We want to add a 10-inch FPV quadcopter to the range, sold ready built through our dealers. Buyers fly long distances and carry things: survey cameras, droppers, a second pack. Figure on 5,000 a year. It sits in the middle of the market, so cost matters, but not so much that we send out something that breaks on the first hard landing. It must lift 3 kg on top of a six-cell, 10 Ah pack of about 1.3 kg, with total thrust at least twice the full flying weight. With the pack alone I want half an hour of cruising. Without the pack it should weigh no more than 1.1 kg. Propellers and antennas on, pack off, it has to go in a case 62 cm square and 15 cm deep inside.

Dealers repair these themselves from stock parts. So take motors with M3 holes on 16 to 19 mm circles, control boards with M3 holes on a 30.5 mm square, video transmitters with M2 holes on a 20 mm square, 19 mm wide micro cameras with M2 side screws, SMA video antennas and XT60 battery plugs. Video is analogue at 5.8 GHz and the control link runs at 915 MHz. If a customer smashes one corner, the dealer should be able to change that corner with hand tools and leave the electronics in place and soldered.

The pilot must be able to set the camera by hand anywhere from level to 40 degrees up, and it has to stay there in flight. Expect grass, dust, damp air and plenty of rough landings, but nobody will fly it in rain. How you build it and who makes what is up to you.

The designer's answer:

**1. What the load asks of each rotor**

I allow 1.04 kg for the aircraft, 1.3 kg for the pack and 3 kg of load: 5.3 kg, or 52 N. Each rotor hovers at 13 N. A 3115 motor of 900 rpm per volt should give about 38 N at 58 A, so four give 152 N, or 2.9 times the weight. That 38 N at one motor is the load case for the frame.

The motor's torque constant is 60/(2π × 900) = 0.0106 N m per ampere. It gives 0.37 N m lasting at 35 A and 0.62 N m at 58 A. Scaled with thrust, the loaded hover needs 0.62 × 13/38 = 0.21 N m. The propeller therefore sits directly on the motor shaft. A smaller geared motor would add gears and bearings to a machine that lands in grass.

**2. Rotor spacing: short and wide**

The motors stand 269 mm apart lengthwise and 301 mm crosswise. The discs are 253.9 mm across, so front and rear clear by 15.1 mm, and left and right leave a 47 mm lane. All the frame plates lie outside the discs.

- A 269 mm square would put the nose and tail under the blades.
- A 301 mm square would clear them, but needs longer, heavier arms.

**3. Four separate arms in a sandwich**

A one-piece lower plate has fewer screws, but one broken corner scraps it and everything must come off. I use four identical arms, two of them turned over, between a 3 mm deck and a 3 mm clamp plate.

Each arm root meets an outer screw, a standoff screw, a board-stack screw and a screw in a notch shared with the opposite arm. The stack screw passes an open slot, so the arm draws out sideways while the boards stay on their screws.

The outer hole and the notch set the arm's angle. They are 23 mm apart and the motor is 163 mm out, so play grows sevenfold. These two are cut to 3.05 mm, +0.04/0; ordinary M3 holes are 3.2 mm.

**4. Arm thickness, set by stiffness**

The weakest section is beside the innermost lightening slot, 122 mm from the motor, with 7.2 mm of laminate left across the arm. Stress is 38 × 122 / (7.2 × 7²/6) = 79 MPa, somewhat more at the slot's end. That is low for carbon laminate.

Stiffness decides. Taking 55 GPa for the laminate, against aluminium's 72, I estimate 2.2° of lean at full thrust. With the blade tips 36 mm above the arm, two arms close the gap by about 1.6 mm. A 5 mm arm leans (7/5)³ = 2.7 times as far. The 15.1 mm gap would allow that, but a 5 mm arm would also ring at 45 × √(5/7)³ = 27 Hz instead of an estimated 45, too near the attitude loop's band.

The arms and every plate but the deck are carbon laminate. In aluminium they would weigh about 120 g more and take the finished aircraft to 1,135 g, over its limit. The deck is 7075-T6, anodised dark grey, because it takes press nuts without splitting between layers.

**5. A 25 mm bay for the electronics**

Eight 5 mm standoffs of 6061-T6 carry a 2 mm top plate. The speed controller lies lowest, with the flight controller over it, both on silicone grommets. Nuts, grommets and boards take 20.5 mm of the 25. A window under the speed controller lets in air.

The transmitter stands behind on 6 mm spacers, away from the receiver, which is taped under the top plate. Pack and load sit on four rubber pads, held by two hook-and-loop straps round the top plate, which come in the box. They are to be tested with 4.3 kg. Pack and load stand level with the blades. At 85 mm ahead of or behind the middle the discs leave 67 mm between them, so a greatest width for both must be set. The pads are 2 mm high, so the pack clears the 1.65 mm screw heads.

**6. A camera held by friction**

Two 2 mm side plates stand by tabs in the deck and top plate. Two M2 screws with spring washers squeeze them against the camera. The lens meets the deck at 28.5° down and the top plate at 69.5° up. A separate bracket with a locking screw would add pieces for no more useful range.

**7. Antennas on a soft tail**

An upright video antenna would stand about 187 mm high. Leaning back until it rises at 38.5° to the horizontal, it reaches about 133 mm and stays ahead of the rear edge of the discs. The holder is TPU, which bends in a tumble where a rigid bracket would snap. It grips the rear standoffs and carries the 145 mm control dipole in two closed rings.

**8. Supply and wiring**

- Two 12 AWG leads join the XT60 plug to the speed controller. Each is tied to a standoff, which takes the pull on the plug.
- A 1000 µF, 35 V capacitor covers the 25.2 V of a full pack.
- Three 18 AWG leads from each motor run along the arm, first through a plug each, taped down, and then through a cover.
- The flight controller's sockets have 8, 6, 4 and 3 ways, so no two plugs can be swapped.
- There is no fuse or switch. A disarm command stops the motors and pulling the plug isolates them; with the second plug called for below, both must be pulled.

**Making it at 5,000 a year**

- Deck: laser-cut sheet. Its ten nut seats are reamed.
- Clamp plate, top plate and camera plates: routed from carbon laminate, with the edges sanded so that they don't chafe leads and straps.
- Arms: routed from 7 mm carbon laminate, the fit holes and notch last, because they are close. Inside corners suit small cutters. The edges of shank and slots are sanded too, because the taped motor plugs lie across them and laminate conducts.
- Standoffs: turned and tapped at both ends.
- Propellers: injection moulded in PA6-GF30, one mould for each hand, with reamed bores.
- Tail holder: moulded in TPU with 1° of draft.
- Pads: pressed in EPDM. Wire covers: sawn from PVC extrusion.
- Boards: FR4, assembled, reflowed and lacquered, with sockets and solder pads masked.
- Motors, camera, radio parts, plugs and fasteners: bought.

**Putting it together**

1. Press the nuts into the deck. Add arms and clamp plate, and drive the screws from below with thread lock. Push front arms forward and rear arms back while tightening.
2. Fit standoffs, wire covers and motors, and tape the motor plugs to the arms. Motor screws are M3 × 10: through 7 mm of arm they enter 3 mm, and the motor allows 4.
3. Fit the tail with its antenna socket and dipole, then the transmitter.
4. Lower in the speed controller with its capacitor and battery leads, and solder the motor leads while nothing covers their pads. Lacquer the joints. Tie the battery leads.
5. Add the flight controller, signal plugs and camera with its side plates.
6. Plug in the receiver and close the top plate. Add pads and video antenna, and the propellers last.

To change an arm, part the motor's plugs, undo the motor, peel off the wire cover, remove the arm's outer and standoff screws, slacken the rest and draw it out. The leads stay soldered to the speed controller.

To change a motor, part its three plugs and undo its four screws. Two plugs crossed would turn it backwards, so they are marked, and its direction is checked before the propeller goes on.

**Check against the brief**

The model below lacks the second plug, the legs, the straps and a mount for loads underneath. Plug, legs, mount, pack width, cost, the cruising current, the straps' test with 4.3 kg and the tests named here hold up its release.

- 3 kg load, twice the weight in thrust: missed for want of a second plug. Thrust is 2.9 times the weight by estimate; to be tested. The plug is the weak spot. A loaded hover takes about 1,300 W, which is 59 A at 22.2 V and passes the plug's 60 A once the pack falls below 21.7 V. Full thrust, at up to 4 × 58 = 232 A, is for seconds only. A second XT60 in parallel, on pack and aircraft, must halve the current. Its pads on the speed controller, and a way for two more 12 AWG leads past the transmitter and out at the tail, have still to be worked out. With both plugs in, the flight controller is set to end anything over 120 A after ten seconds, not at once: thrust of twice the weight draws about 59 × 2√2 = 167 A.
- Half an hour of cruising: missed by estimate. 10 Ah at an estimated 18 A is 33 minutes with the pack run flat, but 27 with the usual fifth kept back. Cruise must drop to 16 A; two-bladed propellers are to be tested for it, and for twice the loaded weight in thrust.
- 1.1 kg without pack: not shown until it is weighed complete. With every plate in aluminium and no motor plugs it would be about 1,040 g. The laminate takes off 120 g and the motor plugs add 24 g, which makes 944 g. Second plug, legs and straps add some 16 + 35 + 20 = 71 g, which makes 1,015 g, only 85 g under the limit and without the mount. The laminate arms' stiffness and close holes are to be tested.
- Case 62 cm square, 15 cm deep: met, 523 × 555 × about 133 mm. The legs must come off for it.
- Standard parts: met, with motor slots for 16 to 19 mm circles, boards on 30.5 mm, transmitter on 20 mm, a 19 mm camera, SMA and XT60. Analogue video at 5.8 GHz and control at 915 MHz: met by the parts chosen.
- Corner changed with electronics in place and soldered: met for an arm, a propeller or a motor. Each motor lead has a plug specified for 35 A lasting and 58 A for ten seconds; without it, a broken motor's three leads would have to be unsoldered from the speed controller. Spare motors must be stocked with their plugs already on.
- Camera from level to 40°: range met; its hold under vibration is to be tested.
- Grass, dust, damp and rough landings: missed for want of legs; the rest is to be tested. The boards are open, with only lacquer over them, only shields protect the motor bearings, and the aircraft lands on its screw heads. Clip-on legs must take the landings and leave room below for a dropper or survey camera. Their height, their strength and the clip's hold in flight have still to be worked out. So has the mount for that dropper or camera.
- Speed controller cooling: to be tested. It has no heat sink and relies on moving air.
- Propeller gap: enough by estimate. Lean, blade stretch and damp take 2.4 mm of the 15.1, and a knock that swings two arms through all their play takes 2.5 mm more, which leaves 10.2 mm. With the motors 10 mm closer lengthwise it would leave 0.2 mm.
- Middle-market cost: not costed; parts, moulds and assembly must be priced at 5,000 a year before release.

design.py (build123d, millimetres) builds the pieces and their assembly, and ends with product, the parts list, where each made piece names the folder of its shop programs. Its other words: bodies: what moves as one, the first standing still; joins: how the copies of a body hold; joints: a tree, each at 0 in the pose drawn; holds_by: the pair that keeps a setting, or hand, or load; stops: copies that meet at the end of a range; cables: drawn only; order: each copy with the way it comes from, and how far; show: about six seconds of the product at work; in_place: wound, tied or threaded where it sits; carries: the load of its use; yearly: how many are made in a year; spec: the ratings, loads, sizes and flows of such a product; drives: what moves each axis; tools: tool points with their payload; balances: it walks, flies, swims or balances; tolerances: datums, sizes and fits that matter, by piece. Part 1 of 2:

FILE: design.py
"""10-inch FPV quadcopter: plate frame, four direct-drive rotors, board stack, camera and two antennas. x points to the nose."""

import functools
import math

from build123d import *


UP = (Align.CENTER, Align.CENTER, Align.MIN)
DOWN = (Align.CENTER, Align.CENTER, Align.MAX)
SIDES = (1, -1)  # left, right
CORNERS = ((1, 1), (1, -1), (-1, -1), (-1, 1))  # front left, front right, rear right, rear left

# ---- Frame
PLATE, LAMINATE = "aluminium 7075-T6", "carbon fibre laminate"
MOTOR_X, MOTOR_Y = 134.5, 150.5
ARM_ANGLE = 53.4
CLAMP_T, ARM_T, DECK_T, TOP_T, CHEEK_T = 3, 7, 3, 2, 2
STANDOFF_L, STANDOFF_D, STANDOFF_EDGE = 25, 5, 0.2
STANDOFF_THREAD = 9
BUTTON_HEAD = 1.65  # ISO 7380 M3: the aircraft rests on these heads
M2_CAP, M3_CAP = [(1.9, 0), (1.9, 1.8), (1.7, 2)], [(2.75, 0), (2.75, 2.7), (2.5, 3)]  # half sections of ISO 4762 heads
Z_CLAMP = BUTTON_HEAD
Z_ARM = Z_CLAMP + CLAMP_T
Z_DECK = Z_ARM + ARM_T
Z_BAY = Z_DECK + DECK_T
Z_TOP = Z_BAY + STANDOFF_L
Z_ROOF = Z_TOP + TOP_T
M2_HOLE, M3_HOLE, M3_CORE = 2.2, 3.2, 2.5
TAIL_POST, MID_POST, NOSE_POST = (-104.5, 12.5), (42.7, 12), (83.5, 19)
ARM_BOLT = (32.5, 23)
KEY_BOLT_X = 34.5  # in the notch between two arm roots
STACK = 30.5  # standard board pattern, M3
VTX_X, VTX_PATTERN = -74, 20  # standard transmitter pattern, M2
NUT_D, NUT_T = 9, 1.5  # flanged press nut
NUT_HOLE, NUT_SHANK, NUT_KNURL, NUT_TEETH = 4.5, 2.8, 4.7, 18

END_POSTS = [(x, s * y) for x, y in (TAIL_POST, NOSE_POST) for s in SIDES]
MID_POSTS = [(a * MID_POST[0], b * MID_POST[1]) for a, b in CORNERS]
ARM_BOLTS = [(a * ARM_BOLT[0], b * ARM_BOLT[1]) for a, b in CORNERS] + [(s * KEY_BOLT_X, 0) for s in SIDES]
STACK_BOLTS = [(a * STACK / 2, b * STACK / 2) for a, b in CORNERS]
VTX_BOLTS = [(VTX_X + a * VTX_PATTERN / 2, b * VTX_PATTERN / 2) for a, b in CORNERS]
VTX_SPARE_HOLES = [(VTX_X + a * STACK / 2, b * STACK / 2) for a, b in CORNERS]

# Outlines are corners (x, y, radius); those of symmetric plates give the left half, from tail to nose.
TOP_EDGE = [(-99.5, 0, 2), (-103, 5.7, 2), (-113.5, 7.8, 1), (-107.5, 16.7, 1), (-94, 16.7, 2), (-89.5, 13.2, 2), (-53, 17.4, 3), (-49, 20, 2),
            (-39.5, 19, 2), (-35.5, 16.5, 2), (33.5, 16.5, 2), (37, 19, 2), (46, 20, 2), (48.5, 18.4, 2), (72.5, 18.4, 2), (79.8, 25.3, 3),
            (90, 22, 12), (94.2, 13.5, 4), (94, 9.6, 0.5), (85.7, 7.6, 8)]
TOP_WINDOWS = [[(-76, 4.8, 0.8), (-64.5, 6.3, 1), (-62.5, 4.3, 1), (-51, 5.8, 0.8), (-57, 9, 1), (-76, 8.3, 0.8)],
               [(-31.7, 2, 0.8), (-19.5, 2, 0.8), (-31.7, 12, 0.8)],
               [(18, 2, 0.8), (30, 2, 0.8), (30, 8.7, 0.8), (26.5, 8.7, 1)],
               [(67.3, 8.5, 1), (72.8, 2.2, 1), (78.7, 3, 1), (82, 8, 1), (70.5, 10.7, 1)]]
TOP_DIAMOND = [(42.5, 0, 1.2), (51.4, 10.4, 1.2), (60.3, 0, 1.2)]
DECK_EDGE = [(-107, 6, 2), (-110.5, 9, 2), (-110, 14.5, 3), (-105.5, 17.8, 3), (-101, 16.8, 2), (-97, 21, 3), (-91.8, 23.3, 2), (-82.5, 15, 2),
             (-65.5, 15.4, 2), (-58, 22.4, 2), (-48.5, 22.7, 4), (-31.5, 30, 4), (-13, 21.3, 6), (13, 21.3, 6), (31.5, 30, 4), (48.5, 21.7, 6),
             (78, 19.5, 2), (82.5, 24.6, 3), (98, 20.5, 12), (102, 11, 1.5), (96, 7, 3)]
DECK_WINDOWS = [[(54.5, 13, 1), (61, 2.5, 1), (68, 2.5, 1), (70.5, 6, 1), (67.5, 13, 1)],
                [(-62, 1.5, 1), (-50, 1.5, 1), (-52, 7, 1), (-62, 7, 1)],
                [(-101.5, 1.5, 1), (-93, 1.5, 1), (-93, 7, 1), (-99.5, 7, 1)]]
CENTRE_WINDOW = [(-9, 0, 2), (0, 9, 2), (9, 0, 2)]  # lets air to the speed controller
CLAMP_EDGE = [(-45, 4, 3), (-48, 9, 3), (-47.5, 17, 3), (-35.5, 29.5, 4), (-28.5, 29.5, 3), (-25.5, 22, 6), (-15, 19.3, 8), (-10, 17, 5),
              (10, 17, 5), (15, 19.3, 8), (25.5, 22, 6), (28.5, 29.5, 3), (35.5, 29.5, 4), (47.5, 17, 3), (48, 9, 3), (45, 4, 3)]

# Arm: the shank and pad in its own coordinates, from the motor's axis; the root as the front left one lies in the frame.
ARM_HALF = [(-149, 7.2, 20), (-17, 5.5, 14), (-7.5, 11.8, 3), (0, 9.6, 4), (7, 11.8, 4), (20.5, 7.5, 22)]
ARM_TIP = (28, 0, 2)
ROOT_GAP = 0.05
ARM_FIT, ARM_FIT_OVER = 3.05, 0.04  # the outer hole and the notch sit close on their screws, so that an arm keeps its propeller clear of the next
NOTCH_RELIEF, NUT_POSITION = 0.1, 0.1  # the notch bears on its flanks only, and the seats of these screws' nuts are held to a zone
SLOT_W, SLOT_R = 3.6, 1.75  # open slot: an arm draws out sideways while the stack screw stays in
SLOT_IN, SLOT_OUT = (STACK - SLOT_W) / 2, (STACK + SLOT_W) / 2
ARM_ROOT = [(48, 19, 6), (47.5, 7, 3), (43, ROOT_GAP, 1), (21, ROOT_GAP, 1), (SLOT_OUT, 5, 3), (SLOT_OUT, SLOT_OUT, SLOT_R), (SLOT_IN, SLOT_OUT, SLOT_R),
            (SLOT_IN, 11.5, 1), (10.5, 11.5, 1), (10.5, 19.3, 2.5), (20, 19.3, 8), (26, 23, 6), (28.5, 29.5, 3), (36, 29.5, 2)]
ARM_WINDOW = [(11.5, -5, 1.1), (21, 0, 1.1), (11.5, 5, 1.1)]
# With its motor and propeller an arm rings at about 45 Hz, above the attitude loop's band.
ROOT_WINDOW = [(21.5, 4.5, 2.5), (37, 4.5, 2.5), (37, 17, 2.5), (21.5, 15.5, 2.5)]  # saves weight between the plates
SHANK_SLOTS, SHANK_SLOT_L, SHANK_SLOT_W, SHANK_RIB = 3, 25, 6.5, 3  # save weight under the wire cover and the motor plugs
SHANK_MID = -85  # middle of the slots, from the motor's axis
MOTOR_CIRCLE, MOTOR_CIRCLE_SMALL, SHAFT_HOLE = 19, 16, 8  # standard motor patterns, M3

# Camera plate, (x, height over the deck, radius)
CAMERA_W = 19  # standard micro camera bay
CAMERA_X, CAMERA_Z, CAMERA_TILT = 88, 27, 10  # a driver passes the nose standoffs to the pivot
CAMERA_RANGE = (-28.5, 69.5)  # from the horizon, until the lens meets the deck or the top plate; it is flown at 0 to 40
CAMERA_BACK, CAMERA_FRONT, LENS_SEAT = -6, 4, 2.5
LOCK_WASHER_D, LOCK_WASHER_T = 4.4, 0.5  # DIN 127 M2, pressed flat
CAMERA_PORT = Location((CAMERA_BACK, 5.5, 4.5), (0, 0, 180))
CHEEK_Y = (CAMERA_W + CHEEK_T) / 2
CHEEK_EDGE = [(72, 0, 0), (98.5, 0, 0), (98, 2, 2), (94, 9.5, 2), (105, 14.7, 1.5), (101, 23.5, 12), (95, 27.4, 0.5), (94.6, STANDOFF_L, 0), (55, STANDOFF_L, 0),
              (55, 21.5, 1), (70.5, 20, 5)]
TOP_TABS, DECK_TABS = [(58.7, 3.4), (84.5, 6)], [(84.5, 12)]  # (x, length)
TAB_PLAY, RELIEF_D = 0.2, 1.2
CHEEK_WINDOW = [(75.5, 4, 1), (82, 4, 1), (79, 10, 1), (79, 19, 1), (75.5, 19, 1)]

# Battery pads and wire covers
PAD_T, STUD_H, STUD_PITCH, STUD_FOOT, STUD_TOP = 2, 0.3, 1.4, 1.1, 0.8
FRONT_PAD = [(-9.7, 6.7, 1.5), (-5, 6.3, 1), (-2.5, 7.7, 1), (6, 7.7, 1), (9.5, 4.7, 1), (19, 4.7, 1), (24, 8, 2), (30, 8.3, 1), (33, 6.4, 1),
             (38.7, 6.7, 1.5), (38.7, 11, 1.5), (31.5, 16.5, 2), (-4, 16.5, 2), (-9.7, 11.7, 2)]
REAR_PAD = [(-94.3, 2.9, 1), (-82, 2.4, 1.5), (-77.8, 8.2, 1), (-59, 8.8, 1), (-56, 5.7, 1), (-52, 6, 1), (-44.7, 9.4, 1), (-52, 17.3, 2), (-89, 13, 1.5)]
COVER_L, COVER_W, COVER_H, COVER_WALL, COVER_R = 64, 10.5, 5, 1, 1.3
COVER_END = -64  # along the arm, from the motor's axis
PLUGS_L, PLUGS_W, PLUGS_H, PLUGS_R, PLUGS_PITCH = 22, 14.4, 4.8, 2.2, 4.7  # three bullet plugs side by side
PLUGS_END = -32

# ---- Motor: 3115 outrunner, heights over its mounting face
BELL_D, SEAT_Z, SEAT_D, SHAFT_D, SHAFT_TOP, SHAFT_BORE = 36.5, 30, 12, 5, 46, 2.2
BASE_T, BASE_LOBE, TUBE_D, TUBE_TOP = 5.2, 7, 14, 24.4
MOTOR_SCREW_L = 10  # a 3115 motor takes 4 of screw at most, or the tip cuts its windings
BEARING_D, BEARING_W, BEARING_RACE = 11, 5, 6.9  # 685ZZ
BEARING_Z = (3.2, TUBE_TOP - BEARING_W)
STATOR_D, STATOR_H, STATOR_Z, SLOTS, TOOTH_W, YOKE_D, SHOE_T = 31, 15, 7.8, 12, 2.2, 17, 0.9
COIL_END = 1.8
POLES, MAGNET_T, MAGNET_ARC, AIR_GAP = 14, 1.5, 21, 0.25
RING_BORE = STATOR_D + 2 * (AIR_GAP + MAGNET_T)
RING_Z, RING_TOP, RIM_TOP = 6.3, 24.5, 26.3
SPOKES, SPOKE_W, SPOKE_BLEND = 6, 1.6, 1.2
ORING_CORD, RETAINER_T = 0.8, 0.5
SHAFT_FOOT, SHAFT_PRESS = BEARING_Z[0] - ORING_CORD, 0.02
SLEEVE_END, SLEEVE_W, SLEEVE_H = -22, 8.6, 3.8
LEAD_D, LEAD_PITCH = 2.3, 2.5  # 18 AWG

# ---- Propeller, 10 x 5 inch, three blades
PROP_PITCH, BLADES = 127, 3
HUB_D, HUB_H, HUB_DRAFT = 18.6, 8.4, 1
HUB_BORE, HUB_MOUTH = 5.03, 5.6  # reamed for the 5 mm motor shaft
POCKET_R, POCKET_W, POCKET_DEPTH, POCKET_ARC = 6.8, 2.6, 6, 66  # outside the nut's flange, so that it clamps solid nylon
STEEPEST, CAMBER, EDGE_LAND = 22, 0.035, 0.6
# radius, leading edge, trailing edge, height of the leading edge, thickness
BLADE = [(5, 6, -4.6, 6.6, 3), (10, 7.2, -5.4, 7.1, 3.4), (16, 8.2, -6.2, 7.6, 3.4), (22, 9, -7.3, 8, 3.2), (28, 9.5, -8.4, 8.2, 3), (35, 10, -9.4, 8.4, 2.8),
         (42, 10.3, -9.8, 8.5, 2.6), (50, 10.6, -9.1, 8.5, 2.4), (60, 10.8, -8.2, 8.4, 2.2), (70, 10.7, -7.3, 8.3, 2), (80, 10.3, -6.4, 8.1, 1.8),
         (90, 9.7, -5.6, 7.9, 1.6), (100, 8.6, -4.8, 7.6, 1.4), (110, 7.1, -4, 7.3, 1.3), (117, 5.7, -3.5, 7.1, 1.2), (122, 4.5, -3.2, 6.9, 1.1),
         (125, 3, -3, 6.6, 1), (126.9, 0, -2.8, 6.1, 0.9)]
PROP_ANGLES = (54.5, 68.5, -3, 11)
PROP_SENSES = (-1, 1, -1, 1)  # 1 is anticlockwise from above

# ---- Boards
BOARD_T, BOARD_HOLE, BOARD_R = 1.6, 4, 3
GROMMET_D, GROMMET_FOOT, GROMMET_H = 6, 4.1, 7.5
Z_GROMMETS = (Z_BAY + NUT_T, Z_BAY + NUT_T + GROMMET_H)
Z_ESC, Z_FC = (z + GROMMET_FOOT for z in Z_GROMMETS)
ESC_W, ESC_L = 42, 40
ESC_NOSE, ESC_TAIL, ESC_END_W = 24.5, -31, 25  # ends for the socket and the battery pads
PHASE_X, PHASE_Y = (4.2, 8.1, 12), 19.2
BATTERY_PAD = (-27.5, 8.4)
CAP_D, CAP_L, CAP_PITCH = 10, 20, 5  # 1000 uF 35 V
CAP_X, CAP_FEET_X, CAP_Z = -28, -25.5, Z_ESC + BOARD_T + CAP_D / 2  # it lies on the board's tail
TIE_W, TIE_T, TIE_LOCK = 2.5, 1, (3.5, 4.5, 4.5)
TIE_X, TIE_LEAD_Y = -35, 6.9  # ties the capacitor to the battery leads
POST_TIE_Z, POST_TIE_TILT, POST_TIE_L = 33.5, 35, 8  # each battery lead is tied across a standoff, which takes the pull on the plug
FC_W = 37
SH_DEPTH, SH_H, SH_GRIP, SH_OUT, SH_PRESS = 4.25, 2.9, 3, 2, 0.04  # JST SH, 1 mm pitch
# sockets: ways, x and y of the mouth, direction that it faces
ESC_SOCKET = (8, ESC_NOSE - 0.6, -5, 0)
FC_SOCKETS = {"harness": (8, FC_W / 2 - 0.6, -5, 0), "camera": (3, FC_W / 2 - 0.6, 6, 0),
              "video": (6, 0.6 - FC_W / 2, -4, 180), "receiver": (4, 0.6 - FC_W / 2, 5.2, 180)}  # no two on one board are alike
VTX_L, VTX_W, VTX_H, VTX_SPACER = 35, 27, 9, 6
Z_VTX = Z_BAY + VTX_SPACER
VTX_JACK, JACK_L = Location((-VTX_L / 2, -6.5, 3.5), (0, -90, 0)), 2
MMCX_NOSE, MMCX_PRESS, MMCX_BODY, MMCX_CRIMP, PIGTAIL_D = 2.4, 0.01, 4, 8, 1.8  # MMCX right-angle plug on RG178
VTX_PORT = Location((VTX_L / 2, -4, 2))
RX_L, RX_W, RX_H = 20, 12, 4.5
Z_RX = Z_TOP - RX_H  # under the top plate and over the stack, away from the transmitter's heat

# ---- Tail
TAIL_DRAFT = 1
SLEEVE_D, STRUT_H = 8.9, 6
SLEEVE_MOUTH, SLEEVE_WAIST = 5, 4.7  # the soft sleeves grip the standoffs
SMA_X, SMA_Z, SMA_RISE = -115.5, 32.5, 38.5
SMA_THREAD, SMA_PITCH, SMA_HOLE, SMA_HEX, SMA_WALL = 6.35, 0.706, 6.4, 8, 3  # SMA bulkhead, 1/4-36
SMA_BARREL, SMA_NUT_T, SMA_PLUG_FROM = 8, 1.8, 3.5
SMA_FLANGE, SMA_CRIMP = 2.5, 14  # the flange is sunk in a hexagon pocket, which keeps the socket from turning
HOOD_W, HOOD_WALL, HOOD_BACK = 15.4, 2, 3
HOOD_LIP, SHUT_OFF = 0.8, 3  # the hood's open front leans, so that the mould's halves shut on a slope there
PANEL_LOW, PANEL_HIGH = -7, 6.5  # from the socket's axis
LEAD_ARCH = 3.2  # way for the dipole's lead and its plug
DIPOLE_X, DIPOLE_L, DIPOLE_BODY, DIPOLE_GRIP = -140.5, 145, 40, 3.4
EYE_D, EYE_BORE, EYE_Y, EYE_L = 6.5, 3.2, 17, 5.5  # closed rings, stretched over the dipole
DIPOLE_Z = Z_BAY + EYE_D / 2
OUTER_STRUT = [(-139, 17.2, 0), (-128, 14.6, 30), (-107, 11.8, 0), (-107, 14.3, 0), (-128, 16.6, 30), (-139, 19.4, 0)]
INNER_STRUT = [(-139, 14.4, 0), (-126, 11, 14), (-119.6, 3.5, 0), (-117.4, 6.4, 0), (-125, 12.8, 14), (-139, 16.4, 0)]
HOOD_WEB = [(-113.5, 6.2, 0), (-107.5, 6.2, 0), (-104.5, 9.2, 0), (-107.5, 13, 0), (-111.5, 8.6, 0)]
WEB_H = 17.5
ANTENNA_L, ANTENNA_KNEE, ANTENNA_SET = 155, 32, 5  # the semi-rigid stem is bent by hand at the end of its sleeve
ANTENNA_STEM, ANTENNA_CAP_D, ANTENNA_CAP_L = 3, 12.2, 13.5
XT60_AT, XT60_RISE, XT60_SWING, XT60_ROLL = (-142.4, 7, 61.5), 31, 13, 12
XT60_W, XT60_T, XT60_L, XT60_SHEATH, XT60_PINS = 15.6, 8.1, 15.5, 8.5, 7.2
XT60_MOUTH, XT60_PIN_D, XT60_COLLAR = 8, 3.5, 4
XT60_RIM, XT60_TONGUE, XT60_DISH = 2, (7, 1.6), (9, 4, 0.5)  # round rim, the sheath's tongue in it, and the finger dish on each face
BATTERY_LEAD_D = 4.6  # 12 AWG
TIE_LEAD_Z = math.sqrt(((CAP_D + BATTERY_LEAD_D) / 2) ** 2 - TIE_LEAD_Y ** 2)  # over the capacitor's axis
POST_LEAD_Y = MID_POST[1] - (STANDOFF_D + BATTERY_LEAD_D) / 2


# ---- Sketch helpers

def outline(corners):
    """A face from corners (x, y, radius)."""
    area = sum(a[0] * b[1] - b[0] * a[1] for a, b in zip(corners, corners[1:] + corners[:1]))
    face = Face(Wire.make_polygon([c[:2] for c in corners[::1 if area > 0 else -1]]))
    for x, y, r in corners:
        if r:
            face = face.fillet_2d(r, [face.vertices().sort_by_distance((x, y, 0))[0]])
    return face


def flipped(corners):
    return [(x, -y, r) for x, y, r in corners]


def whole(half):
    """The left half of an outline, completed by the right."""
    return half + [c for c in flipped(half)[::-1] if c[1]]


def pairs(windows):
    return [outline(side) for window in windows for side in (window, flipped(window))]


def tab_slots(tabs):
    """Slots for the camera plates' tabs, with relieved corners."""
    with BuildSketch() as slots:
        for x, length in tabs:
            with Locations(*[(x, s * CHEEK_Y) for s in SIDES]):
                Rectangle(length + TAB_PLAY, CHEEK_T + TAB_PLAY)
                with GridLocations(length + TAB_PLAY - RELIEF_D / 2, CHEEK_T + TAB_PLAY - RELIEF_D / 2, 2, 2):
                    Circle(RELIEF_D / 2)
    return slots.sketch


def on_arm(x, y):
    """A point of the frame in the front left arm's coordinates."""
    p = Vector(x - MOTOR_X, y - MOTOR_Y).rotate(Axis.Z, -ARM_ANGLE)
    return p.X, p.Y


def turned(profile):
    """A half section (radius, z) that stands on the z axis."""
    return Plane.XZ * Face(Wire.make_polygon(profile))


# ---- Frame

def make_arm():
    with BuildPart() as arm:
        with BuildSketch():
            add(outline(ARM_HALF + [ARM_TIP] + flipped(ARM_HALF)[::-1] + [(*on_arm(x, y), r) for x, y, r in ARM_ROOT]))
            add([outline(ARM_WINDOW), outline([(*on_arm(x, y), r) for x, y, r in ROOT_WINDOW])], mode=Mode.SUBTRACT)
            with Locations((SHANK_MID, 0)):
                with GridLocations(SHANK_SLOT_L + SHANK_RIB, 0, SHANK_SLOTS, 1):
                    SlotOverall(SHANK_SLOT_L, SHANK_SLOT_W, mode=Mode.SUBTRACT)
            with PolarLocations((MOTOR_CIRCLE + MOTOR_CIRCLE_SMALL) / 4, 4, 45):
                SlotCenterToCenter((MOTOR_CIRCLE - MOTOR_CIRCLE_SMALL) / 2, M3_HOLE, mode=Mode.SUBTRACT)
            Circle(SHAFT_HOLE / 2, mode=Mode.SUBTRACT)
        extrude(amount=ARM_T)
        with Locations(on_arm(*ARM_BOLT), on_arm(KEY_BOLT_X, NOTCH_RELIEF)):
            Hole(ARM_FIT / 2)
        with Locations(on_arm(*MID_POST)):
            Hole(M3_HOLE / 2)
    return arm.part


def make_clamp_plate():
    with BuildPart() as plate:
        with BuildSketch():
            add(outline(whole(CLAMP_EDGE)))
            add(outline(whole(CENTRE_WINDOW)), mode=Mode.SUBTRACT)
        extrude(amount=CLAMP_T)
        with Locations(*ARM_BOLTS, *MID_POSTS, *STACK_BOLTS):
            Hole(M3_HOLE / 2)
    return plate.part


def make_deck():
    slots = tab_slots(DECK_TABS)
    with BuildPart() as deck:
        with BuildSketch():
            add(outline(whole(DECK_EDGE)))
            add([*pairs(DECK_WINDOWS), outline(whole(CENTRE_WINDOW)), slots], mode=Mode.SUBTRACT)
        extrude(amount=DECK_T)
        with Locations(*ARM_BOLTS, *STACK_BOLTS):
            Hole(NUT_HOLE / 2)
        with Locations(*END_POSTS, *MID_POSTS, *VTX_SPARE_HOLES):
            Hole(M3_HOLE / 2)
        with Locations(*VTX_BOLTS):
            Hole(M2_HOLE / 2)
    return deck.part


def make_top_plate():
    slots = tab_slots(TOP_TABS)
    with BuildPart() as plate:
        with BuildSketch():
            add(outline(whole(TOP_EDGE)))
            add([*pairs(TOP_WINDOWS), outline(whole(TOP_DIAMOND)), slots], mode=Mode.SUBTRACT)
        extrude(amount=TOP_T)
        with Locations(*END_POSTS, *MID_POSTS):
            Hole(M3_HOLE / 2)
    return plate.part


def cheek_reliefs():
    """Centres of the reliefs beside the tabs' roots, and behind the top of the nose."""
    off = RELIEF_D / 4
    roots = [(x + s * (length / 2 + off), z) for tabs, z in ((TOP_TABS, STANDOFF_L + off), (DECK_TABS, -off)) for x, length in tabs for s in SIDES]
    return roots + [(CHEEK_EDGE[7][0] - off, STANDOFF_L + off)]


def make_camera_plate():
    with BuildPart() as plate:
        with BuildSketch():
            add(outline(CHEEK_EDGE))
            for tabs, z, high in ((TOP_TABS, STANDOFF_L + TOP_T / 2, TOP_T), (DECK_TABS, -DECK_T / 2, DECK_T)):
                for x, length in tabs:
                    with Locations((x, z)):
                        Rectangle(length, high)
            with Locations(*cheek_reliefs()):
                Circle(RELIEF_D / 2, mode=Mode.SUBTRACT)
            add(outline(CHEEK_WINDOW), mode=Mode.SUBTRACT)
        extrude(amount=CHEEK_T)
        with Locations((CAMERA_X, CAMERA_Z - Z_BAY)):
            Hole(M2_HOLE / 2)
    return plate.part


def make_standoff():
    with BuildPart() as post:
        Cylinder(STANDOFF_D / 2, STANDOFF_L, align=UP)
        chamfer(post.edges().filter_by(GeomType.CIRCLE), STANDOFF_EDGE)
        Hole(M3_CORE / 2)
        with Locations((0, 0, 0), (0, 0, STANDOFF_L - STANDOFF_THREAD)):
            Cylinder(1.5, STANDOFF_THREAD, align=UP, mode=Mode.SUBTRACT)  # M3
    return post.part


def battery_pad(corners):
    """A rubber pad with a diamond tread."""
    face, step = outline(corners), STUD_PITCH / math.sqrt(2)
    box, rim = face.bounding_box(), face.outer_wire()
    grid = [(i * step, j * step, 0) for i in range(int(box.min.X / step), int(box.max.X / step) + 1) for j in range(int(box.max.Y / step) + 1) if (i + j) % 2]
    spots = [p for p in grid if face.is_inside(p) and rim.distance_to(p) > STUD_FOOT / math.sqrt(2) + 0.05]
    with BuildPart() as stud:
        for z, size in ((PAD_T - STUD_H, STUD_FOOT), (PAD_T, STUD_TOP)):
            with BuildSketch(Plane.XY.offset(z)):
                Rectangle(size, size, rotation=45)
        loft(ruled=True)
    with BuildPart() as pad:
        extrude(face, amount=PAD_T - STUD_H)
        with Locations(*spots):
            add(stud.part)
    return pad.part


@functools.cache
def make_front_pad_left():
    return battery_pad(FRONT_PAD)


@functools.cache
def make_rear_pad_left():
    return battery_pad(REAR_PAD)


def make_front_pad_right():
    return mirror(make_front_pad_left(), Plane.XZ)


def make_rear_pad_right():
    return mirror(make_rear_pad_left(), Plane.XZ)


def make_wire_cover():
    with BuildPart() as cover:
        with BuildSketch(Plane.YZ):
            RectangleRounded(COVER_W, COVER_H, COVER_R)
            RectangleRounded(COVER_W - 2 * COVER_WALL, COVER_H - 2 * COVER_WALL, 0.5, mode=Mode.SUBTRACT)
        extrude(amount=-COVER_L)
    return cover.part


def make_motor_plugs():
    """The plugs of a motor's three leads, joined and wrapped in tape."""
    with BuildPart() as plugs:
        with BuildSketch(Plane.YZ):
            RectangleRounded(PLUGS_W, PLUGS_H, PLUGS_R)
        extrude(amount=-PLUGS_L)
    return plugs.part


def tail_panel(depth=0):
    """The slanted face that carries the SMA socket, or a plane so deep behind it; its x points up the slope."""
    return Plane(Pos(0, 0, -Z_BAY) * SMA).offset(-depth)


def hood_front():
    """The plane of the hood's open front; it faces the bay."""
    top = tail_panel(SMA_WALL + SMA_FLANGE).from_local_coords((PANEL_HIGH, 0, 0))
    return Plane((top.X + HOOD_LIP, 0, 0), z_dir=Vector(1, 0, 0).rotate(Axis.Y, -SHUT_OFF))


def hood_block(back, front, wide, depth):
    """A drafted block between two x, under the panel's plane of that depth."""
    panel = tail_panel(depth)
    with BuildPart() as block:
        with BuildSketch():
            with Locations(((back + front) / 2, 0)):
                Rectangle(front - back, wide)
        extrude(amount=STANDOFF_L, taper=TAIL_DRAFT)
        split(bisect_by=panel, keep=Keep.BOTTOM)
    return block.part


def hood_room():
    """The inside of the hood, open below and in front, with the arch for the dipole's lead and the socket's pocket, which runs out downward for the core."""
    back, pocket = tail_panel().from_local_coords((PANEL_LOW, 0, 0)).X, tail_panel() * hexagon(SMA_HEX, -SMA_WALL)
    inside = hood_block(back + HOOD_BACK, TAIL_POST[0], HOOD_W - 2 * HOOD_WALL, SMA_WALL + SMA_FLANGE)
    with BuildPart() as room:
        with BuildSketch(Plane.YZ.offset(back - 2)):
            Trapezoid(LEAD_ARCH + 0.4, (EYE_D + LEAD_ARCH) / 2, 90 - 2 * TAIL_DRAFT, align=(Align.CENTER, Align.MIN))
            fillet(vertices().group_by(Axis.Y)[-1], LEAD_ARCH / 2 - 0.2)
        extrude(amount=HOOD_BACK + 3)
        add(inside)
        extrude(pocket, amount=-SMA_FLANGE)
        extrude(pocket, amount=2 * SMA_FLANGE, dir=(0, 0, -1))
    return room.part


def make_tail_holder():
    """In the frame's x and y, standing on the deck."""
    panel, behind = tail_panel(), tail_panel(SMA_WALL + SMA_FLANGE)
    back, top = panel.from_local_coords((PANEL_LOW, 0, 0)).X, behind.from_local_coords((PANEL_HIGH, 0, 0))
    hood, front, room = hood_block(back, TAIL_POST[0], HOOD_W, 0), hood_front(), hood_room()
    lean = math.tan(math.radians(TAIL_DRAFT))
    with BuildPart() as holder:
        add(hood)
        split(bisect_by=Plane(top, z_dir=panel.x_dir), keep=Keep.BOTTOM)
        split(bisect_by=front, keep=Keep.BOTTOM)
        extrude(pairs([HOOD_WEB]), amount=WEB_H, taper=TAIL_DRAFT)
        extrude(pairs([OUTER_STRUT, INNER_STRUT]), amount=STRUT_H, taper=TAIL_DRAFT)
        with Locations(*END_POSTS[:2]):
            Cone(SLEEVE_D / 2, SLEEVE_D / 2 - STANDOFF_L * lean, STANDOFF_L, align=UP)
        with Locations(*[Location((x, y, z), (turn, 0, 0)) for x, y in END_POSTS[:2] for z, turn in ((0, 0), (STANDOFF_L, 180))]):
            Cone(SLEEVE_MOUTH / 2, SLEEVE_WAIST / 2, STANDOFF_L / 2, align=UP, mode=Mode.SUBTRACT)
        add(room, mode=Mode.SUBTRACT)
        with Locations(panel):
            Cylinder(SMA_HOLE / 2, SMA_WALL, align=DOWN, mode=Mode.SUBTRACT)
        with Locations(*[(DIPOLE_X, s * EYE_Y, EYE_D / 2) for s in SIDES]):
            Cylinder(EYE_D / 2, EYE_L, rotation=(90, 0, 0))
            Cylinder(EYE_BORE / 2, 2 * EYE_L, rotation=(90, 0, 0), mode=Mode.SUBTRACT)
    return holder.part


# ---- Propeller

def camber_point(row, f):
    """The point of a blade's mean line at the share f of its chord."""
    r, lead, trail, z, _ = row
    chord, slope = lead - trail, min(PROP_PITCH / (2 * math.pi * r), math.tan(math.radians(STEEPEST)))
    return Vector(r, lead - chord * f, z + chord * (4 * CAMBER * f * (1 - f) - slope * f))


def blade_section(row):
    shares = (0, 0.05, 0.15, 0.33, 0.55, 0.8, 1)
    half = [Vector(0, 0, (EDGE_LAND + (row[4] - EDGE_LAND) * 2.6 * math.sqrt(f) * (1 - f)) / 2) for f in shares]
    back, face = ([camber_point(row, f) + h * s for f, h in zip(shares, half)] for s in SIDES)
    return Wire([Edge.make_spline(back, parameters=list(shares)), Edge.make_line(back[-1], face[-1]),
                 Edge.make_spline(face[::-1], parameters=[1 - f for f in shares[::-1]]), Edge.make_line(face[0], back[0])])


@functools.cache
def make_propeller_ccw():
    blade = Solid.make_loft([blade_section(row) for row in BLADE])
    with BuildPart() as prop:
        Cone(HUB_D / 2, HUB_D / 2 - HUB_H * math.tan(math.radians(HUB_DRAFT)), HUB_H, align=UP)
        with PolarLocations(0, BLADES):
            add(blade)
        with BuildSketch():
            with PolarLocations(0, BLADES, 60):
                SlotArc(Edge.make_circle(POCKET_R, start_angle=-POCKET_ARC / 2, end_angle=POCKET_ARC / 2), POCKET_W)
        extrude(amount=POCKET_DEPTH, taper=HUB_DRAFT, mode=Mode.SUBTRACT)
        with Locations(-Plane.XY):
            CounterSinkHole(HUB_BORE / 2, HUB_MOUTH / 2, counter_sink_angle=90)
    return prop.part


def make_propeller_cw():
    return mirror(make_propeller_ccw(), Plane.XZ)


def make_prop_nut():
    with BuildPart() as nut:
        with BuildSketch():
            RegularPolygon(4, 6, major_radius=False)
        extrude(amount=4.6)
        revolve(turned([(0, 0), (5.5, 0), (5.5, 0.9), (3.9, 1.8), (3.9, 5.4), (3.2, 6), (0, 6)]), Axis.Z)
        Hole(SHAFT_D / 2)
    return nut.part


# ---- Motor, its leads toward -x

def make_motor_base():
    with BuildPart() as base:
        with BuildSketch():
            for angle in (45, -45):
                SlotCenterToCenter(MOTOR_CIRCLE, BASE_LOBE, rotation=angle)
            Circle(TUBE_D / 2 + 1.2)
        extrude(amount=BASE_T)
        Cylinder(TUBE_D / 2 + 0.6, STATOR_Z, align=UP)  # shoulder for the stator
        Cylinder(TUBE_D / 2, TUBE_TOP, align=UP)
        Box(-SLEEVE_END - 2, SLEEVE_W - 2, 0.8, align=(Align.MAX, Align.CENTER, Align.MIN))  # tongue under the leads
        Hole(BEARING_D / 2 - 1)
        Cylinder(BEARING_D / 2, BEARING_Z[0] + BEARING_W, align=UP, mode=Mode.SUBTRACT)
        with Locations((0, 0, BEARING_Z[1])):
            Cylinder(BEARING_D / 2, BEARING_W, align=UP, mode=Mode.SUBTRACT)
        with PolarLocations(MOTOR_CIRCLE / 2, 4, 45):
            Hole(1.5)
    return base.part


def make_lead_sleeve():
    with BuildPart() as sleeve:
        with BuildSketch(Plane.YZ.offset(SLEEVE_END)):
            with Locations((0, SLEEVE_H / 2)):
                RectangleRounded(SLEEVE_W, SLEEVE_H, 1.5)
            with Locations((0, 0.4)):
                Rectangle(SLEEVE_W - 2, 0.8, mode=Mode.SUBTRACT)
        extrude(amount=9)
    return sleeve.part


def make_stator():
    with BuildPart() as stator:
        with BuildSketch():
            Circle(STATOR_D / 2)
            Circle(STATOR_D / 2 - SHOE_T, mode=Mode.SUBTRACT)
            with PolarLocations(STATOR_D / 2, SLOTS, 180 / SLOTS):
                Rectangle(4, 1.6, mode=Mode.SUBTRACT)
            with PolarLocations((YOKE_D + STATOR_D) / 4 - SHOE_T / 2, SLOTS):
                Rectangle((STATOR_D - YOKE_D) / 2, TOOTH_W)
            Circle(YOKE_D / 2)
            Circle(TUBE_D / 2, mode=Mode.SUBTRACT)
        extrude(amount=STATOR_H)
    return stator.part


def make_windings():
    """Twelve coils, and the ring of cross-overs at their lower ends."""
    inner, outer = YOKE_D / 2 + 0.3, STATOR_D / 2 - SHOE_T - 0.6
    with BuildPart() as coil:
        for r in (inner, outer):
            with BuildSketch(Plane.YZ.offset(r)):
                wide = 2 * r * math.tan(math.pi / SLOTS) - 0.6
                RectangleRounded(wide, STATOR_H + 2 * COIL_END, 0.45 * wide)
        loft(ruled=True)
        Box(STATOR_D, TOOTH_W, STATOR_H, mode=Mode.SUBTRACT)
    with BuildPart() as windings:
        with Locations((0, 0, STATOR_H / 2)):
            with PolarLocations(0, SLOTS):
                add(coil.part)
        revolve(turned([(inner - 0.6, -1.2), (inner + 0.6, -1.2), (inner + 0.6, -0.3), (inner - 0.6, -0.3)]), Axis.Z)
    return windings.part


def ring(bore, outside, high):
    with BuildPart() as part:
        Cylinder(outside / 2, high, align=UP)
        Hole(bore / 2)
    return part.part


def make_bearing_outer():
    return ring(BEARING_RACE + 0.1, BEARING_D, BEARING_W)


def make_bearing_inner():
    return ring(SHAFT_D, BEARING_RACE, BEARING_W)


def make_flux_ring():
    return ring(RING_BORE, BELL_D, RING_TOP - RING_Z)


def make_magnet():
    with BuildPart() as magnet:
        revolve(turned([(RING_BORE / 2 - MAGNET_T, 0), (RING_BORE / 2, 0), (RING_BORE / 2, STATOR_H), (RING_BORE / 2 - MAGNET_T, STATOR_H)]), Axis.Z, MAGNET_ARC)
    return magnet.part


def make_bell_cap():
    rim, lip, hub = BELL_D / 2, RING_BORE / 2, SEAT_D / 2
    with BuildPart() as spokes:
        revolve(turned([(hub - 1, RIM_TOP - 0.6), (lip - 0.5, RIM_TOP - 1.2), (lip - 0.5, RIM_TOP - 0.2), (hub - 1, SEAT_Z - 1.2)]), Axis.Z)
        with BuildSketch():
            Circle(lip - 1.5)
            Circle(hub + 0.4, mode=Mode.SUBTRACT)
            with PolarLocations(lip / 2, SPOKES, 180 / SPOKES):
                Rectangle(lip, SPOKE_W, mode=Mode.SUBTRACT)
            fillet([v for v in vertices() if abs(v.Y) > 0.1], SPOKE_BLEND)
        extrude(amount=SEAT_Z, mode=Mode.SUBTRACT)
    with BuildPart() as cap:
        revolve(turned([(lip - 1.2, STATOR_Z + STATOR_H), (lip, STATOR_Z + STATOR_H), (lip, RING_TOP), (rim, RING_TOP), (rim, RIM_TOP - 0.6), (rim - 0.6, RIM_TOP),
                        (lip - 0.6, RIM_TOP), (lip - 1.2, RIM_TOP - 0.6)]), Axis.Z)
        revolve(turned([(0, TUBE_TOP), (BEARING_RACE / 2, TUBE_TOP), (BEARING_RACE / 2, TUBE_TOP + 0.6), (hub, TUBE_TOP + 0.6), (hub, SEAT_Z), (0, SEAT_Z)]), Axis.Z)
        add(spokes.part)
        Hole((SHAFT_D - SHAFT_PRESS) / 2)
    return cap.part


def make_shaft():
    with BuildPart() as shaft:
        revolve(turned([(1.5, SHAFT_FOOT), (SHAFT_D / 2, SHAFT_FOOT), (SHAFT_D / 2, SHAFT_TOP - 0.4), (SHAFT_D / 2 - 0.4, SHAFT_TOP), (SHAFT_BORE / 2, SHAFT_TOP),
                        (SHAFT_BORE / 2, SHAFT_FOOT + 6), (1.5, SHAFT_FOOT + 6)]), Axis.Z)
    return shaft.part


def make_shaft_washer():
    return ring(M3_HOLE, BEARING_RACE, RETAINER_T)


def make_shaft_o_ring():
    with BuildPart() as o_ring:
        Torus((SHAFT_D + ORING_CORD) / 2, ORING_CORD / 2)
    return o_ring.part


# ---- Boards and what plugs into them

def make_speed_controller():
    end, side, corner = ESC_END_W / 2, ESC_W / 2, ESC_L / 2
    edge = [(ESC_TAIL, end, 1), (-corner, end, 1), (-corner, side, BOARD_R), (corner, side, BOARD_R), (corner, end, 1), (ESC_NOSE, end, 1)]
    with BuildPart() as board:
        extrude(outline(whole(edge)), amount=BOARD_T)
        with Locations(*STACK_BOLTS):
            Hole(BOARD_HOLE / 2)
    return board.part


def make_flight_controller():
    with BuildPart() as board:
        with BuildSketch():
            RectangleRounded(FC_W, FC_W, BOARD_R)
        extrude(amount=BOARD_T)
        with Locations(*STACK_BOLTS):
            Hole(BOARD_HOLE / 2)
    return board.part


def make_grommet():
    r, neck, top = GROMMET_D / 2, BOARD_HOLE / 2, GROMMET_FOOT + BOARD_T
    with BuildPart() as grommet:
        revolve(turned([(1.5, 0), (r - 0.4, 0), (r, 0.4), (r, GROMMET_FOOT), (neck, GROMMET_FOOT), (neck, top), (r, top), (r, GROMMET_H - 0.6),
                        (r - 0.6, GROMMET_H), (1.5, GROMMET_H)]), Axis.Z)
    return grommet.part


def make_capacitor():
    """It lies along -x; its leads bend down into the speed controller's tail."""
    reach, drop = CAP_FEET_X - CAP_X, CAP_D / 2
    with BuildPart() as cap:
        Cylinder(CAP_D / 2, CAP_L, rotation=(0, -90, 0), align=UP)
        fillet(cap.edges().filter_by(GeomType.CIRCLE), 0.7)
        with Locations(*[(0, s * CAP_PITCH / 2, 0) for s in SIDES]):
            Cylinder(0.3, reach, rotation=(0, 90, 0), align=UP)
        with Locations(*[(reach, s * CAP_PITCH / 2, -drop) for s in SIDES]):
            Cone(0.9, 0.4, drop + 0.4, align=UP)  # the leads' feet in their solder
    return cap.part


def make_cable_tie():
    """Drawn tight round the capacitor, whose axis is z, and the two leads that lie on it."""
    with BuildSketch() as bundle:
        Circle(CAP_D / 2)
        with Locations(*[(s * TIE_LEAD_Y, TIE_LEAD_Z) for s in SIDES]):
            Circle(BATTERY_LEAD_D / 2)
        make_hull()
    with BuildPart() as tie:
        extrude(offset(bundle.sketch, TIE_T), amount=TIE_W / 2, both=True)
        with Locations((TIE_LEAD_Y + BATTERY_LEAD_D / 2 + 2, TIE_LEAD_Z)):
            Box(*TIE_LOCK)
        extrude(bundle.sketch, amount=TIE_W, both=True, mode=Mode.SUBTRACT)
    return tie.part


def make_lead_tie():
    """Drawn tight, aslant, round a standoff and the battery lead that crosses it; they lie side by side along y."""
    across = STANDOFF_D + BATTERY_LEAD_D
    with BuildPart() as tie:
        with BuildSketch():
            RectangleRounded(POST_TIE_L + 2 * TIE_T, across + 2 * TIE_T, STANDOFF_D / 2 + TIE_T)
            RectangleRounded(POST_TIE_L, across, STANDOFF_D / 2, mode=Mode.SUBTRACT)
        extrude(amount=TIE_W / 2, both=True)
        with Locations((-(POST_TIE_L + TIE_LOCK[0]) / 2 - 0.8 * TIE_T, BATTERY_LEAD_D / 2)):  # behind the standoff
            Box(*TIE_LOCK)
    return tie.part


def plug_room(ways, grip=0):
    """The room for a JST SH plug's nose, with its key; the mouth is at x = 0 and faces +x."""
    with BuildPart() as room:
        with Locations((-SH_GRIP / 2, 0, SH_H / 2)):
            Box(SH_GRIP, ways + 0.6, SH_H - 1)
        with Locations((-SH_GRIP / 2, 0, SH_H / 2 + 0.5)):
            Box(SH_GRIP, ways + 1.2 + grip, 0.5)
    return room.part


def socket(ways):
    room = plug_room(ways)
    with BuildPart() as part:
        Box(SH_DEPTH, ways + 2, SH_H, align=(Align.MAX, Align.CENTER, Align.MIN))
        add(room, mode=Mode.SUBTRACT)
    return part.part

def plug(ways):
    nose = plug_room(ways, SH_PRESS)
    with BuildPart() as part:
        with Locations((SH_OUT / 2, 0, SH_H / 2)):
            Box(SH_OUT, ways + 2, SH_H - 0.4)
        add(nose)
    return part.part


def make_socket_3():
    return socket(3)


def make_socket_4():
    return socket(4)


def make_socket_6():
    return socket(6)


def make_socket_8():
    return socket(8)


def make_plug_3():
    return plug(3)


def make_plug_4():
    return plug(4)


def make_plug_6():
    return plug(6)


def make_plug_8():
    return plug(8)


def make_camera():
    """It looks along +x, with its pivot on the y axis."""
    room = CAMERA_PORT * plug_room(3)
    with BuildPart() as case:
        with Locations(((CAMERA_FRONT + CAMERA_BACK) / 2, 0, 0)):
            Box(CAMERA_FRONT - CAMERA_BACK, CAMERA_W, CAMERA_W)
        fillet(case.edges().filter_by(Axis.X), 1.5)
        chamfer(case.edges().group_by(Axis.X)[-1], 1)
        with Locations((CAMERA_FRONT, 0, 0)):
            Cylinder(8, 3, rotation=(0, 90, 0), align=UP)
        with Locations((CAMERA_FRONT - LENS_SEAT, 0, 0)):
            Cylinder(6, LENS_SEAT + 3, rotation=(0, 90, 0), align=UP, mode=Mode.SUBTRACT)  # M12 lens seat
        with Locations(*[(0, s * CAMERA_W / 2, 0) for s in SIDES]):
            Cylinder(1, 8, rotation=(90, 0, 0), mode=Mode.SUBTRACT)
        add(room, mode=Mode.SUBTRACT)
    return case.part


def make_lens():
    """Along z from the front of the camera's case: barrel, knurled lock ring and head."""
    with BuildPart() as lens:
        revolve(turned([(0, -LENS_SEAT), (6, -LENS_SEAT), (6, 3), (7.6, 3), (7.6, 6), (5.6, 6), (5.6, 8), (7, 8.4), (7, 12), (6.6, 12.5), (5, 12.5), (5, 11.5), (0, 11.5)]), Axis.Z)
        with Locations((0, 0, 4.5)):
            with PolarLocations(7.7, 24):
                Box(1, 0.8, 3, mode=Mode.SUBTRACT)
    return lens.part


def make_lens_glass():
    with BuildPart() as glass:
        with BuildSketch(Plane.XZ):
            with BuildLine():
                Polyline((0, 13), (0, 11.5), (5, 11.5), (5, 12))
                RadiusArc((5, 12), (0, 13), -13)
            make_face()
        revolve(axis=Axis.Z)
    return glass.part


def make_video_transmitter():
    room = VTX_PORT * plug_room(6)
    with BuildPart() as vtx:
        with BuildSketch():
            RectangleRounded(VTX_L, VTX_W, 2)
        extrude(amount=VTX_H)
        with Locations((0, 0, VTX_H)):
            with GridLocations(0, 3, 1, 8):
                Box(VTX_L, 1.8, 3, align=DOWN, mode=Mode.SUBTRACT)  # fins
        with GridLocations(VTX_PATTERN, VTX_PATTERN, 2, 2):
            Cylinder(1, 4.5, align=UP, mode=Mode.SUBTRACT)
        add(room, mode=Mode.SUBTRACT)
    return vtx.part


def make_transmitter_jack():
    """The part of the MMCX jack that stands out of the transmitter, along z."""
    return ring(MMCX_NOSE, 3.6, JACK_L)


def make_pigtail_plug():
    """Its nose points along -z into the jack, and its crimp along y."""
    with BuildPart() as plug_body:
        Cylinder((MMCX_NOSE + MMCX_PRESS) / 2, JACK_L, align=UP)
        with Locations((0, 0, JACK_L + MMCX_BODY / 2)):
            Box(MMCX_BODY, MMCX_BODY, MMCX_BODY)
            Cylinder(1.3, MMCX_CRIMP, rotation=(-90, 0, 0), align=UP)
    return plug_body.part


def make_spacer():
    return ring(M2_HOLE, 4, VTX_SPACER)


def make_receiver():
    with BuildPart() as receiver:
        Box(RX_L, RX_W, RX_H, align=UP)
        fillet(receiver.edges().filter_by(Axis.X), 1.2)
    return receiver.part


# ---- Antennas and battery plug, along z

def hexagon(flats, z):
    with BuildSketch(Plane.XY.offset(z)) as sketch:
        RegularPolygon(flats / 2, 6, major_radius=False)
    return sketch.sketch


def chamfered_hexagon(flats, z, high):
    """A nut's body, its corners turned off at both ends."""
    section, r = hexagon(flats, z), flats / 2 - 0.1
    with BuildPart() as body:
        extrude(section, amount=high)
        revolve(turned([(0, z), (r, z), (r + 1, z + 0.6), (r + 1, z + high - 0.6), (r, z + high), (0, z + high)]), Axis.Z, mode=Mode.INTERSECT)
    return body.part


def make_sma_socket():
    flange = hexagon(SMA_HEX, -SMA_WALL)
    with BuildPart() as sma:
        revolve(turned([(0, -SMA_CRIMP), (1.5, -SMA_CRIMP), (1.5, -8), (2.4, -8), (2.4, -SMA_WALL), (SMA_THREAD / 2, -SMA_WALL), (SMA_THREAD / 2, SMA_BARREL), (0, SMA_BARREL)]), Axis.Z)
        extrude(flange, amount=-SMA_FLANGE)
    return sma.part


def make_sma_nut():
    flats = chamfered_hexagon(SMA_HEX, 0, SMA_NUT_T)
    with BuildPart() as nut:
        add(flats)
        Hole(SMA_THREAD / 2)
    return nut.part


def make_antenna_plug():
    flats = chamfered_hexagon(SMA_HEX, SMA_PLUG_FROM + 2.5, 5.5)
    with BuildPart() as nut:
        revolve(turned([(0, SMA_PLUG_FROM), (3.8, SMA_PLUG_FROM), (3.8, 12), (2.4, 12), (2.4, 12.8), (3, 12.8), (3, 14), (0, 14)]), Axis.Z)
        add(flats)
        Cylinder(SMA_THREAD / 2, SMA_BARREL, align=UP, mode=Mode.SUBTRACT)
    return nut.part


def make_video_antenna():
    top, r = ANTENNA_L - ANTENNA_KNEE, ANTENNA_CAP_D / 2
    foot = top - ANTENNA_CAP_L
    with BuildPart() as mast:
        revolve(turned([(0, -1), (ANTENNA_STEM / 2, -1), (ANTENNA_STEM / 2, foot - 3.6), (2.7, foot - 3.3), (2.7, foot - 1), (r - 1.8, foot - 0.8), (r, foot + 1.2), (r, top), (0, top)]), Axis.Z)
        fillet(mast.edges().group_by(Axis.Z)[-1], 1)
        with Locations((0, 0, top)):
            Cylinder(r - 1.6, 0.3, align=DOWN, mode=Mode.SUBTRACT)
    with BuildPart() as antenna:
        revolve(turned([(0, 14), (2.8, 14), (2.1, 20), (2.1, ANTENNA_KNEE), (0, ANTENNA_KNEE)]), Axis.Z)
        with Locations(Location((0, 0, ANTENNA_KNEE), (-ANTENNA_SET, 0, 0))):
            add(mast.part)
    return antenna.part


def make_dipole():
    """Its rods lie along z, and its lead leaves along +x."""
    tip, body, grip = DIPOLE_L / 2, DIPOLE_BODY / 2, DIPOLE_GRIP / 2
    half = [(2.6, 4), (grip, body - 6.5), (grip, body), (0.85, body), (0.85, tip - 17), (1.5, tip - 17), (1.5, tip)]
    with BuildPart() as dipole:
        revolve(turned([(0, -tip), *[(r, -z) for r, z in half[::-1]], *half, (0, tip)]), Axis.Z)
        fillet([e for e in dipole.edges().filter_by(GeomType.CIRCLE) if abs(e.center().Z) > tip - 1], 1.2)
        with BuildSketch():
            with BuildLine(Plane.XY):
                Polyline((0, -2), (12, -1.4), (12, 1.4), (0, 2), close=True)
            make_face()
        extrude(amount=1.5, both=True)
        with BuildSketch(Plane.XZ):
            add(outline(whole([(0, 9, 0), (2.6, 1.9, 6), (12, 1.5, 0)])))
        extrude(amount=1.3, both=True)
    return dipole.part


def xt60_section(inset):
    """XT60: plus lies at the square end, toward +x, and minus at the bevelled one."""
    w, t = XT60_W / 2 - inset, XT60_T / 2 - inset
    return outline(whole([(-w, t - 2.4, 0.5), (2.6 - w, t, 0.5), (w, t, 0.5)]))


def xt60_tongue():
    """The V-shaped seam between the housing and its sheath, through both broad faces."""
    wide, high = XT60_TONGUE
    with BuildPart() as tongue:
        with BuildSketch(Plane.XZ):
            Polygon((-wide / 2, 0), (wide / 2, 0), (wide / 8, high), (-wide / 8, high), align=None)
        extrude(amount=XT60_T / 2, both=True)
        Box(XT60_W, XT60_T - 2, high, align=UP, mode=Mode.SUBTRACT)
    return tongue.part


def make_battery_plug():
    tongue, (wide, high, deep) = xt60_tongue(), XT60_DISH
    with BuildPart() as housing:
        with BuildSketch():
            RectangleRounded(XT60_W, XT60_T, 3)
        extrude(amount=XT60_RIM)
        extrude(Pos(0, 0, XT60_RIM) * xt60_section(0), amount=XT60_L - XT60_RIM)
        add(tongue, mode=Mode.SUBTRACT)
        with Locations(*[(0, s * XT60_T / 2, XT60_RIM + 0.5) for s in SIDES]):
            Box(wide, 2 * deep, high, align=UP, mode=Mode.SUBTRACT)
        extrude(Pos(0, 0, XT60_L) * xt60_section(0.8), amount=-XT60_MOUTH, mode=Mode.SUBTRACT)
        with GridLocations(XT60_PINS, 0, 2, 1):
            Hole(XT60_PIN_D / 2)
            with Locations((0, 0, XT60_COLLAR)):
                Cylinder(XT60_PIN_D / 2 + 0.4, 1, mode=Mode.SUBTRACT)
    return housing.part


def make_battery_pin():
    with BuildPart() as pin:
        Cylinder(XT60_PIN_D / 2, XT60_L - 1, align=UP)
        fillet(pin.edges().group_by(Axis.Z)[-1], 0.8)
        with Locations((0, 0, XT60_COLLAR)):
            Cylinder(XT60_PIN_D / 2 + 0.4, 1)  # anchors it in the housing
        with Locations((0, 0, XT60_L - 1)):
            for angle in (0, 90):
                Box(4, 0.4, 5, rotation=(0, 0, angle), align=DOWN, mode=Mode.SUBTRACT)
    return pin.part


def make_plug_sheath():
    tongue = Pos(0, 0, XT60_SHEATH) * xt60_tongue()
    with BuildPart() as sheath:
        for z, inset in ((0, 0.8), (XT60_SHEATH, 0)):
            with BuildSketch(Plane.XY.offset(z)):
                RectangleRounded(XT60_W - 2 * inset, XT60_T - inset, 3)
        loft(ruled=True)
        add(tongue)
    return sheath.part


# ---- Fasteners

def screw(d, length, head, key):
    """head: the half section of the head, from its rim upward."""
    high = head[-1][1]
    socket_face = hexagon(key, high)
    with BuildPart() as part:
        revolve(turned([(0, -length), (0.38 * d, -length), (d / 2, 0.12 * d - length), (d / 2, 0), *head, (0, high)]), Axis.Z)
        extrude(socket_face, amount=-0.6 * high, mode=Mode.SUBTRACT)
    return part.part


def button_screw(length):
    """ISO 7380 M3."""
    socket_face = hexagon(2, BUTTON_HEAD)
    with BuildPart() as part:
        with BuildSketch(Plane.XZ):
            with BuildLine():
                Polyline((1.3, BUTTON_HEAD), (0, BUTTON_HEAD), (0, -length), (1.15, -length), (1.5, 0.35 - length), (1.5, 0), (2.85, 0), (2.85, 0.25))
                RadiusArc((2.85, 0.25), (1.3, BUTTON_HEAD), -3)
            make_face()
        revolve(axis=Axis.Z)
        extrude(socket_face, amount=-1.1, mode=Mode.SUBTRACT)
    return part.part


def make_plate_screw():
    return button_screw(8)


def make_arm_screw():
    return button_screw(16)


def make_post_screw():
    return button_screw(20)


def make_stack_screw():
    return button_screw(35)


def make_shaft_screw():
    return button_screw(5)


def make_motor_screw():
    return screw(3, MOTOR_SCREW_L, M3_CAP, 2.5)


def make_camera_screw():
    return screw(2, 6, M2_CAP, 1.5)


def make_lock_washer():
    return ring(2.1, LOCK_WASHER_D, LOCK_WASHER_T)


def make_transmitter_screw():
    return screw(2, 12, M2_CAP, 1.5)


def make_press_nut():
    core, lead_in = NUT_HOLE / 2 - 0.1, 0.6
    with BuildPart() as nut:
        revolve(turned([(0, -NUT_SHANK), (core - 0.2, -NUT_SHANK), (core, 0.3 - NUT_SHANK), (core, 0), (NUT_D / 2, 0), (NUT_D / 2, NUT_T - 0.3),
                        (NUT_D / 2 - 0.3, NUT_T), (0, NUT_T)]), Axis.Z)
        with BuildSketch():  # straight knurl
            Polygon(*[Vector(core + 0.02 if k % 2 else NUT_KNURL / 2, 0).rotate(Axis.Z, 180 * k / NUT_TEETH) for k in range(2 * NUT_TEETH)], align=None)
        extrude(amount=lead_in - NUT_SHANK)
        Hole(1.5)
    return nut.part


def make_stack_nut():
    flats = hexagon(5.5, 0)
    with BuildPart() as nut:
        extrude(flats, amount=2.4)
        revolve(turned([(0, 2.4), (2.6, 2.4), (2.6, 3.4), (2.2, 4), (0, 4)]), Axis.Z)
        Hole(1.5)
    return nut.part


# ---- Places

OVER = Rot(180, 0, 0)
HEADINGS = [math.degrees(math.atan2(b * math.sin(math.radians(ARM_ANGLE)), a * math.cos(math.radians(ARM_ANGLE)))) for a, b in CORNERS]
MOTORS = [Pos(a * MOTOR_X, b * MOTOR_Y, Z_DECK) * Rot(0, 0, heading) for (a, b), heading in zip(CORNERS, HEADINGS)]
ROTORS = [Pos(a * MOTOR_X, b * MOTOR_Y, Z_DECK) * Rot(0, 0, angle) for (a, b), angle in zip(CORNERS, PROP_ANGLES)]
ARMS = [m * (Pos(0, 0, -ARM_T) if a == b else OVER) for m, (a, b) in zip(MOTORS, CORNERS)]  # two of the four lie on their other face
CAMERA = Pos(CAMERA_X, 0, CAMERA_Z) * Rot(0, -CAMERA_TILT, 0)
LENS = CAMERA * Pos(CAMERA_FRONT, 0, 0) * Rot(0, 90, 0)
VTX = Pos(VTX_X, 0, Z_VTX)
JACK = VTX * VTX_JACK
SMA = Pos(SMA_X, 0, SMA_Z) * Rot(0, SMA_RISE - 90, 0)
XT60 = Pos(*XT60_AT) * Rot(0, 0, -XT60_SWING) * Rot(0, XT60_RISE - 90, 0) * Rot(0, 0, XT60_ROLL)
PORTS = {name: Pos(x, y, z + BOARD_T) * Rot(0, 0, facing) for z, sockets in ((Z_ESC, {"esc": ESC_SOCKET}), (Z_FC, FC_SOCKETS)) for name, (_, x, y, facing) in sockets.items()}

if __name__ == "__main__":
    arm, camera_plate, standoff, wire_cover, motor_plugs = make_arm(), make_camera_plate(), make_standoff(), make_wire_cover(), make_motor_plugs()
    motor_base, lead_sleeve, stator, windings = make_motor_base(), make_lead_sleeve(), make_stator(), make_windings()
    bearing_outer, bearing_inner, flux_ring, magnet, bell_cap = make_bearing_outer(), make_bearing_inner(), make_flux_ring(), make_magnet(), make_bell_cap()
    shaft, shaft_washer, shaft_o_ring, shaft_screw = make_shaft(), make_shaft_washer(), make_shaft_o_ring(), make_shaft_screw()
    propeller_cw, propeller_ccw, prop_nut = make_propeller_cw(), make_propeller_ccw(), make_prop_nut()
    plate_screw, arm_screw, post_screw, stack_screw, motor_screw = make_plate_screw(), make_arm_screw(), make_post_screw(), make_stack_screw(), make_motor_screw()
    camera_screw, transmitter_screw, press_nut, stack_nut = make_camera_screw(), make_transmitter_screw(), make_press_nut(), make_stack_nut()
    grommet, spacer, battery_pin, lock_washer = make_grommet(), make_spacer(), make_battery_pin(), make_lock_washer()
    socket_8, plug_3, plug_6, plug_8, lead_tie = make_socket_8(), make_plug_3(), make_plug_6(), make_plug_8(), make_lead_tie()
    assembly = Compound(children=[
        Pos(0, 0, Z_DECK) * make_deck(),  # Deck-1
        Pos(0, 0, Z_CLAMP) * make_clamp_plate(),  # Clamp plate-1
        Pos(0, 0, Z_TOP) * make_top_plate(),  # Top plate-1
        *[place * arm for place in ARMS],  # Arm
        *[Pos(0, s * CHEEK_Y + CHEEK_T / 2, Z_BAY) * Rot(90, 0, 0) * camera_plate for s in SIDES],  # Camera plate
        *[Pos(x, y, Z_BAY) * standoff for x, y in END_POSTS + MID_POSTS],  # Standoff
        *[Pos(x, y, Z_BAY) * press_nut for x, y in ARM_BOLTS + STACK_BOLTS],  # Press nut
        *[Pos(x, y, Z_CLAMP) * OVER * arm_screw for x, y in ARM_BOLTS],  # Arm screw
        *[Pos(x, y, Z_CLAMP) * OVER * post_screw for x, y in MID_POSTS],  # Post screw
        *[Pos(x, y, Z_CLAMP) * OVER * stack_screw for x, y in STACK_BOLTS],  # Stack screw
        *[Pos(x, y, Z_DECK) * OVER * plate_screw for x, y in END_POSTS],  # Plate screw
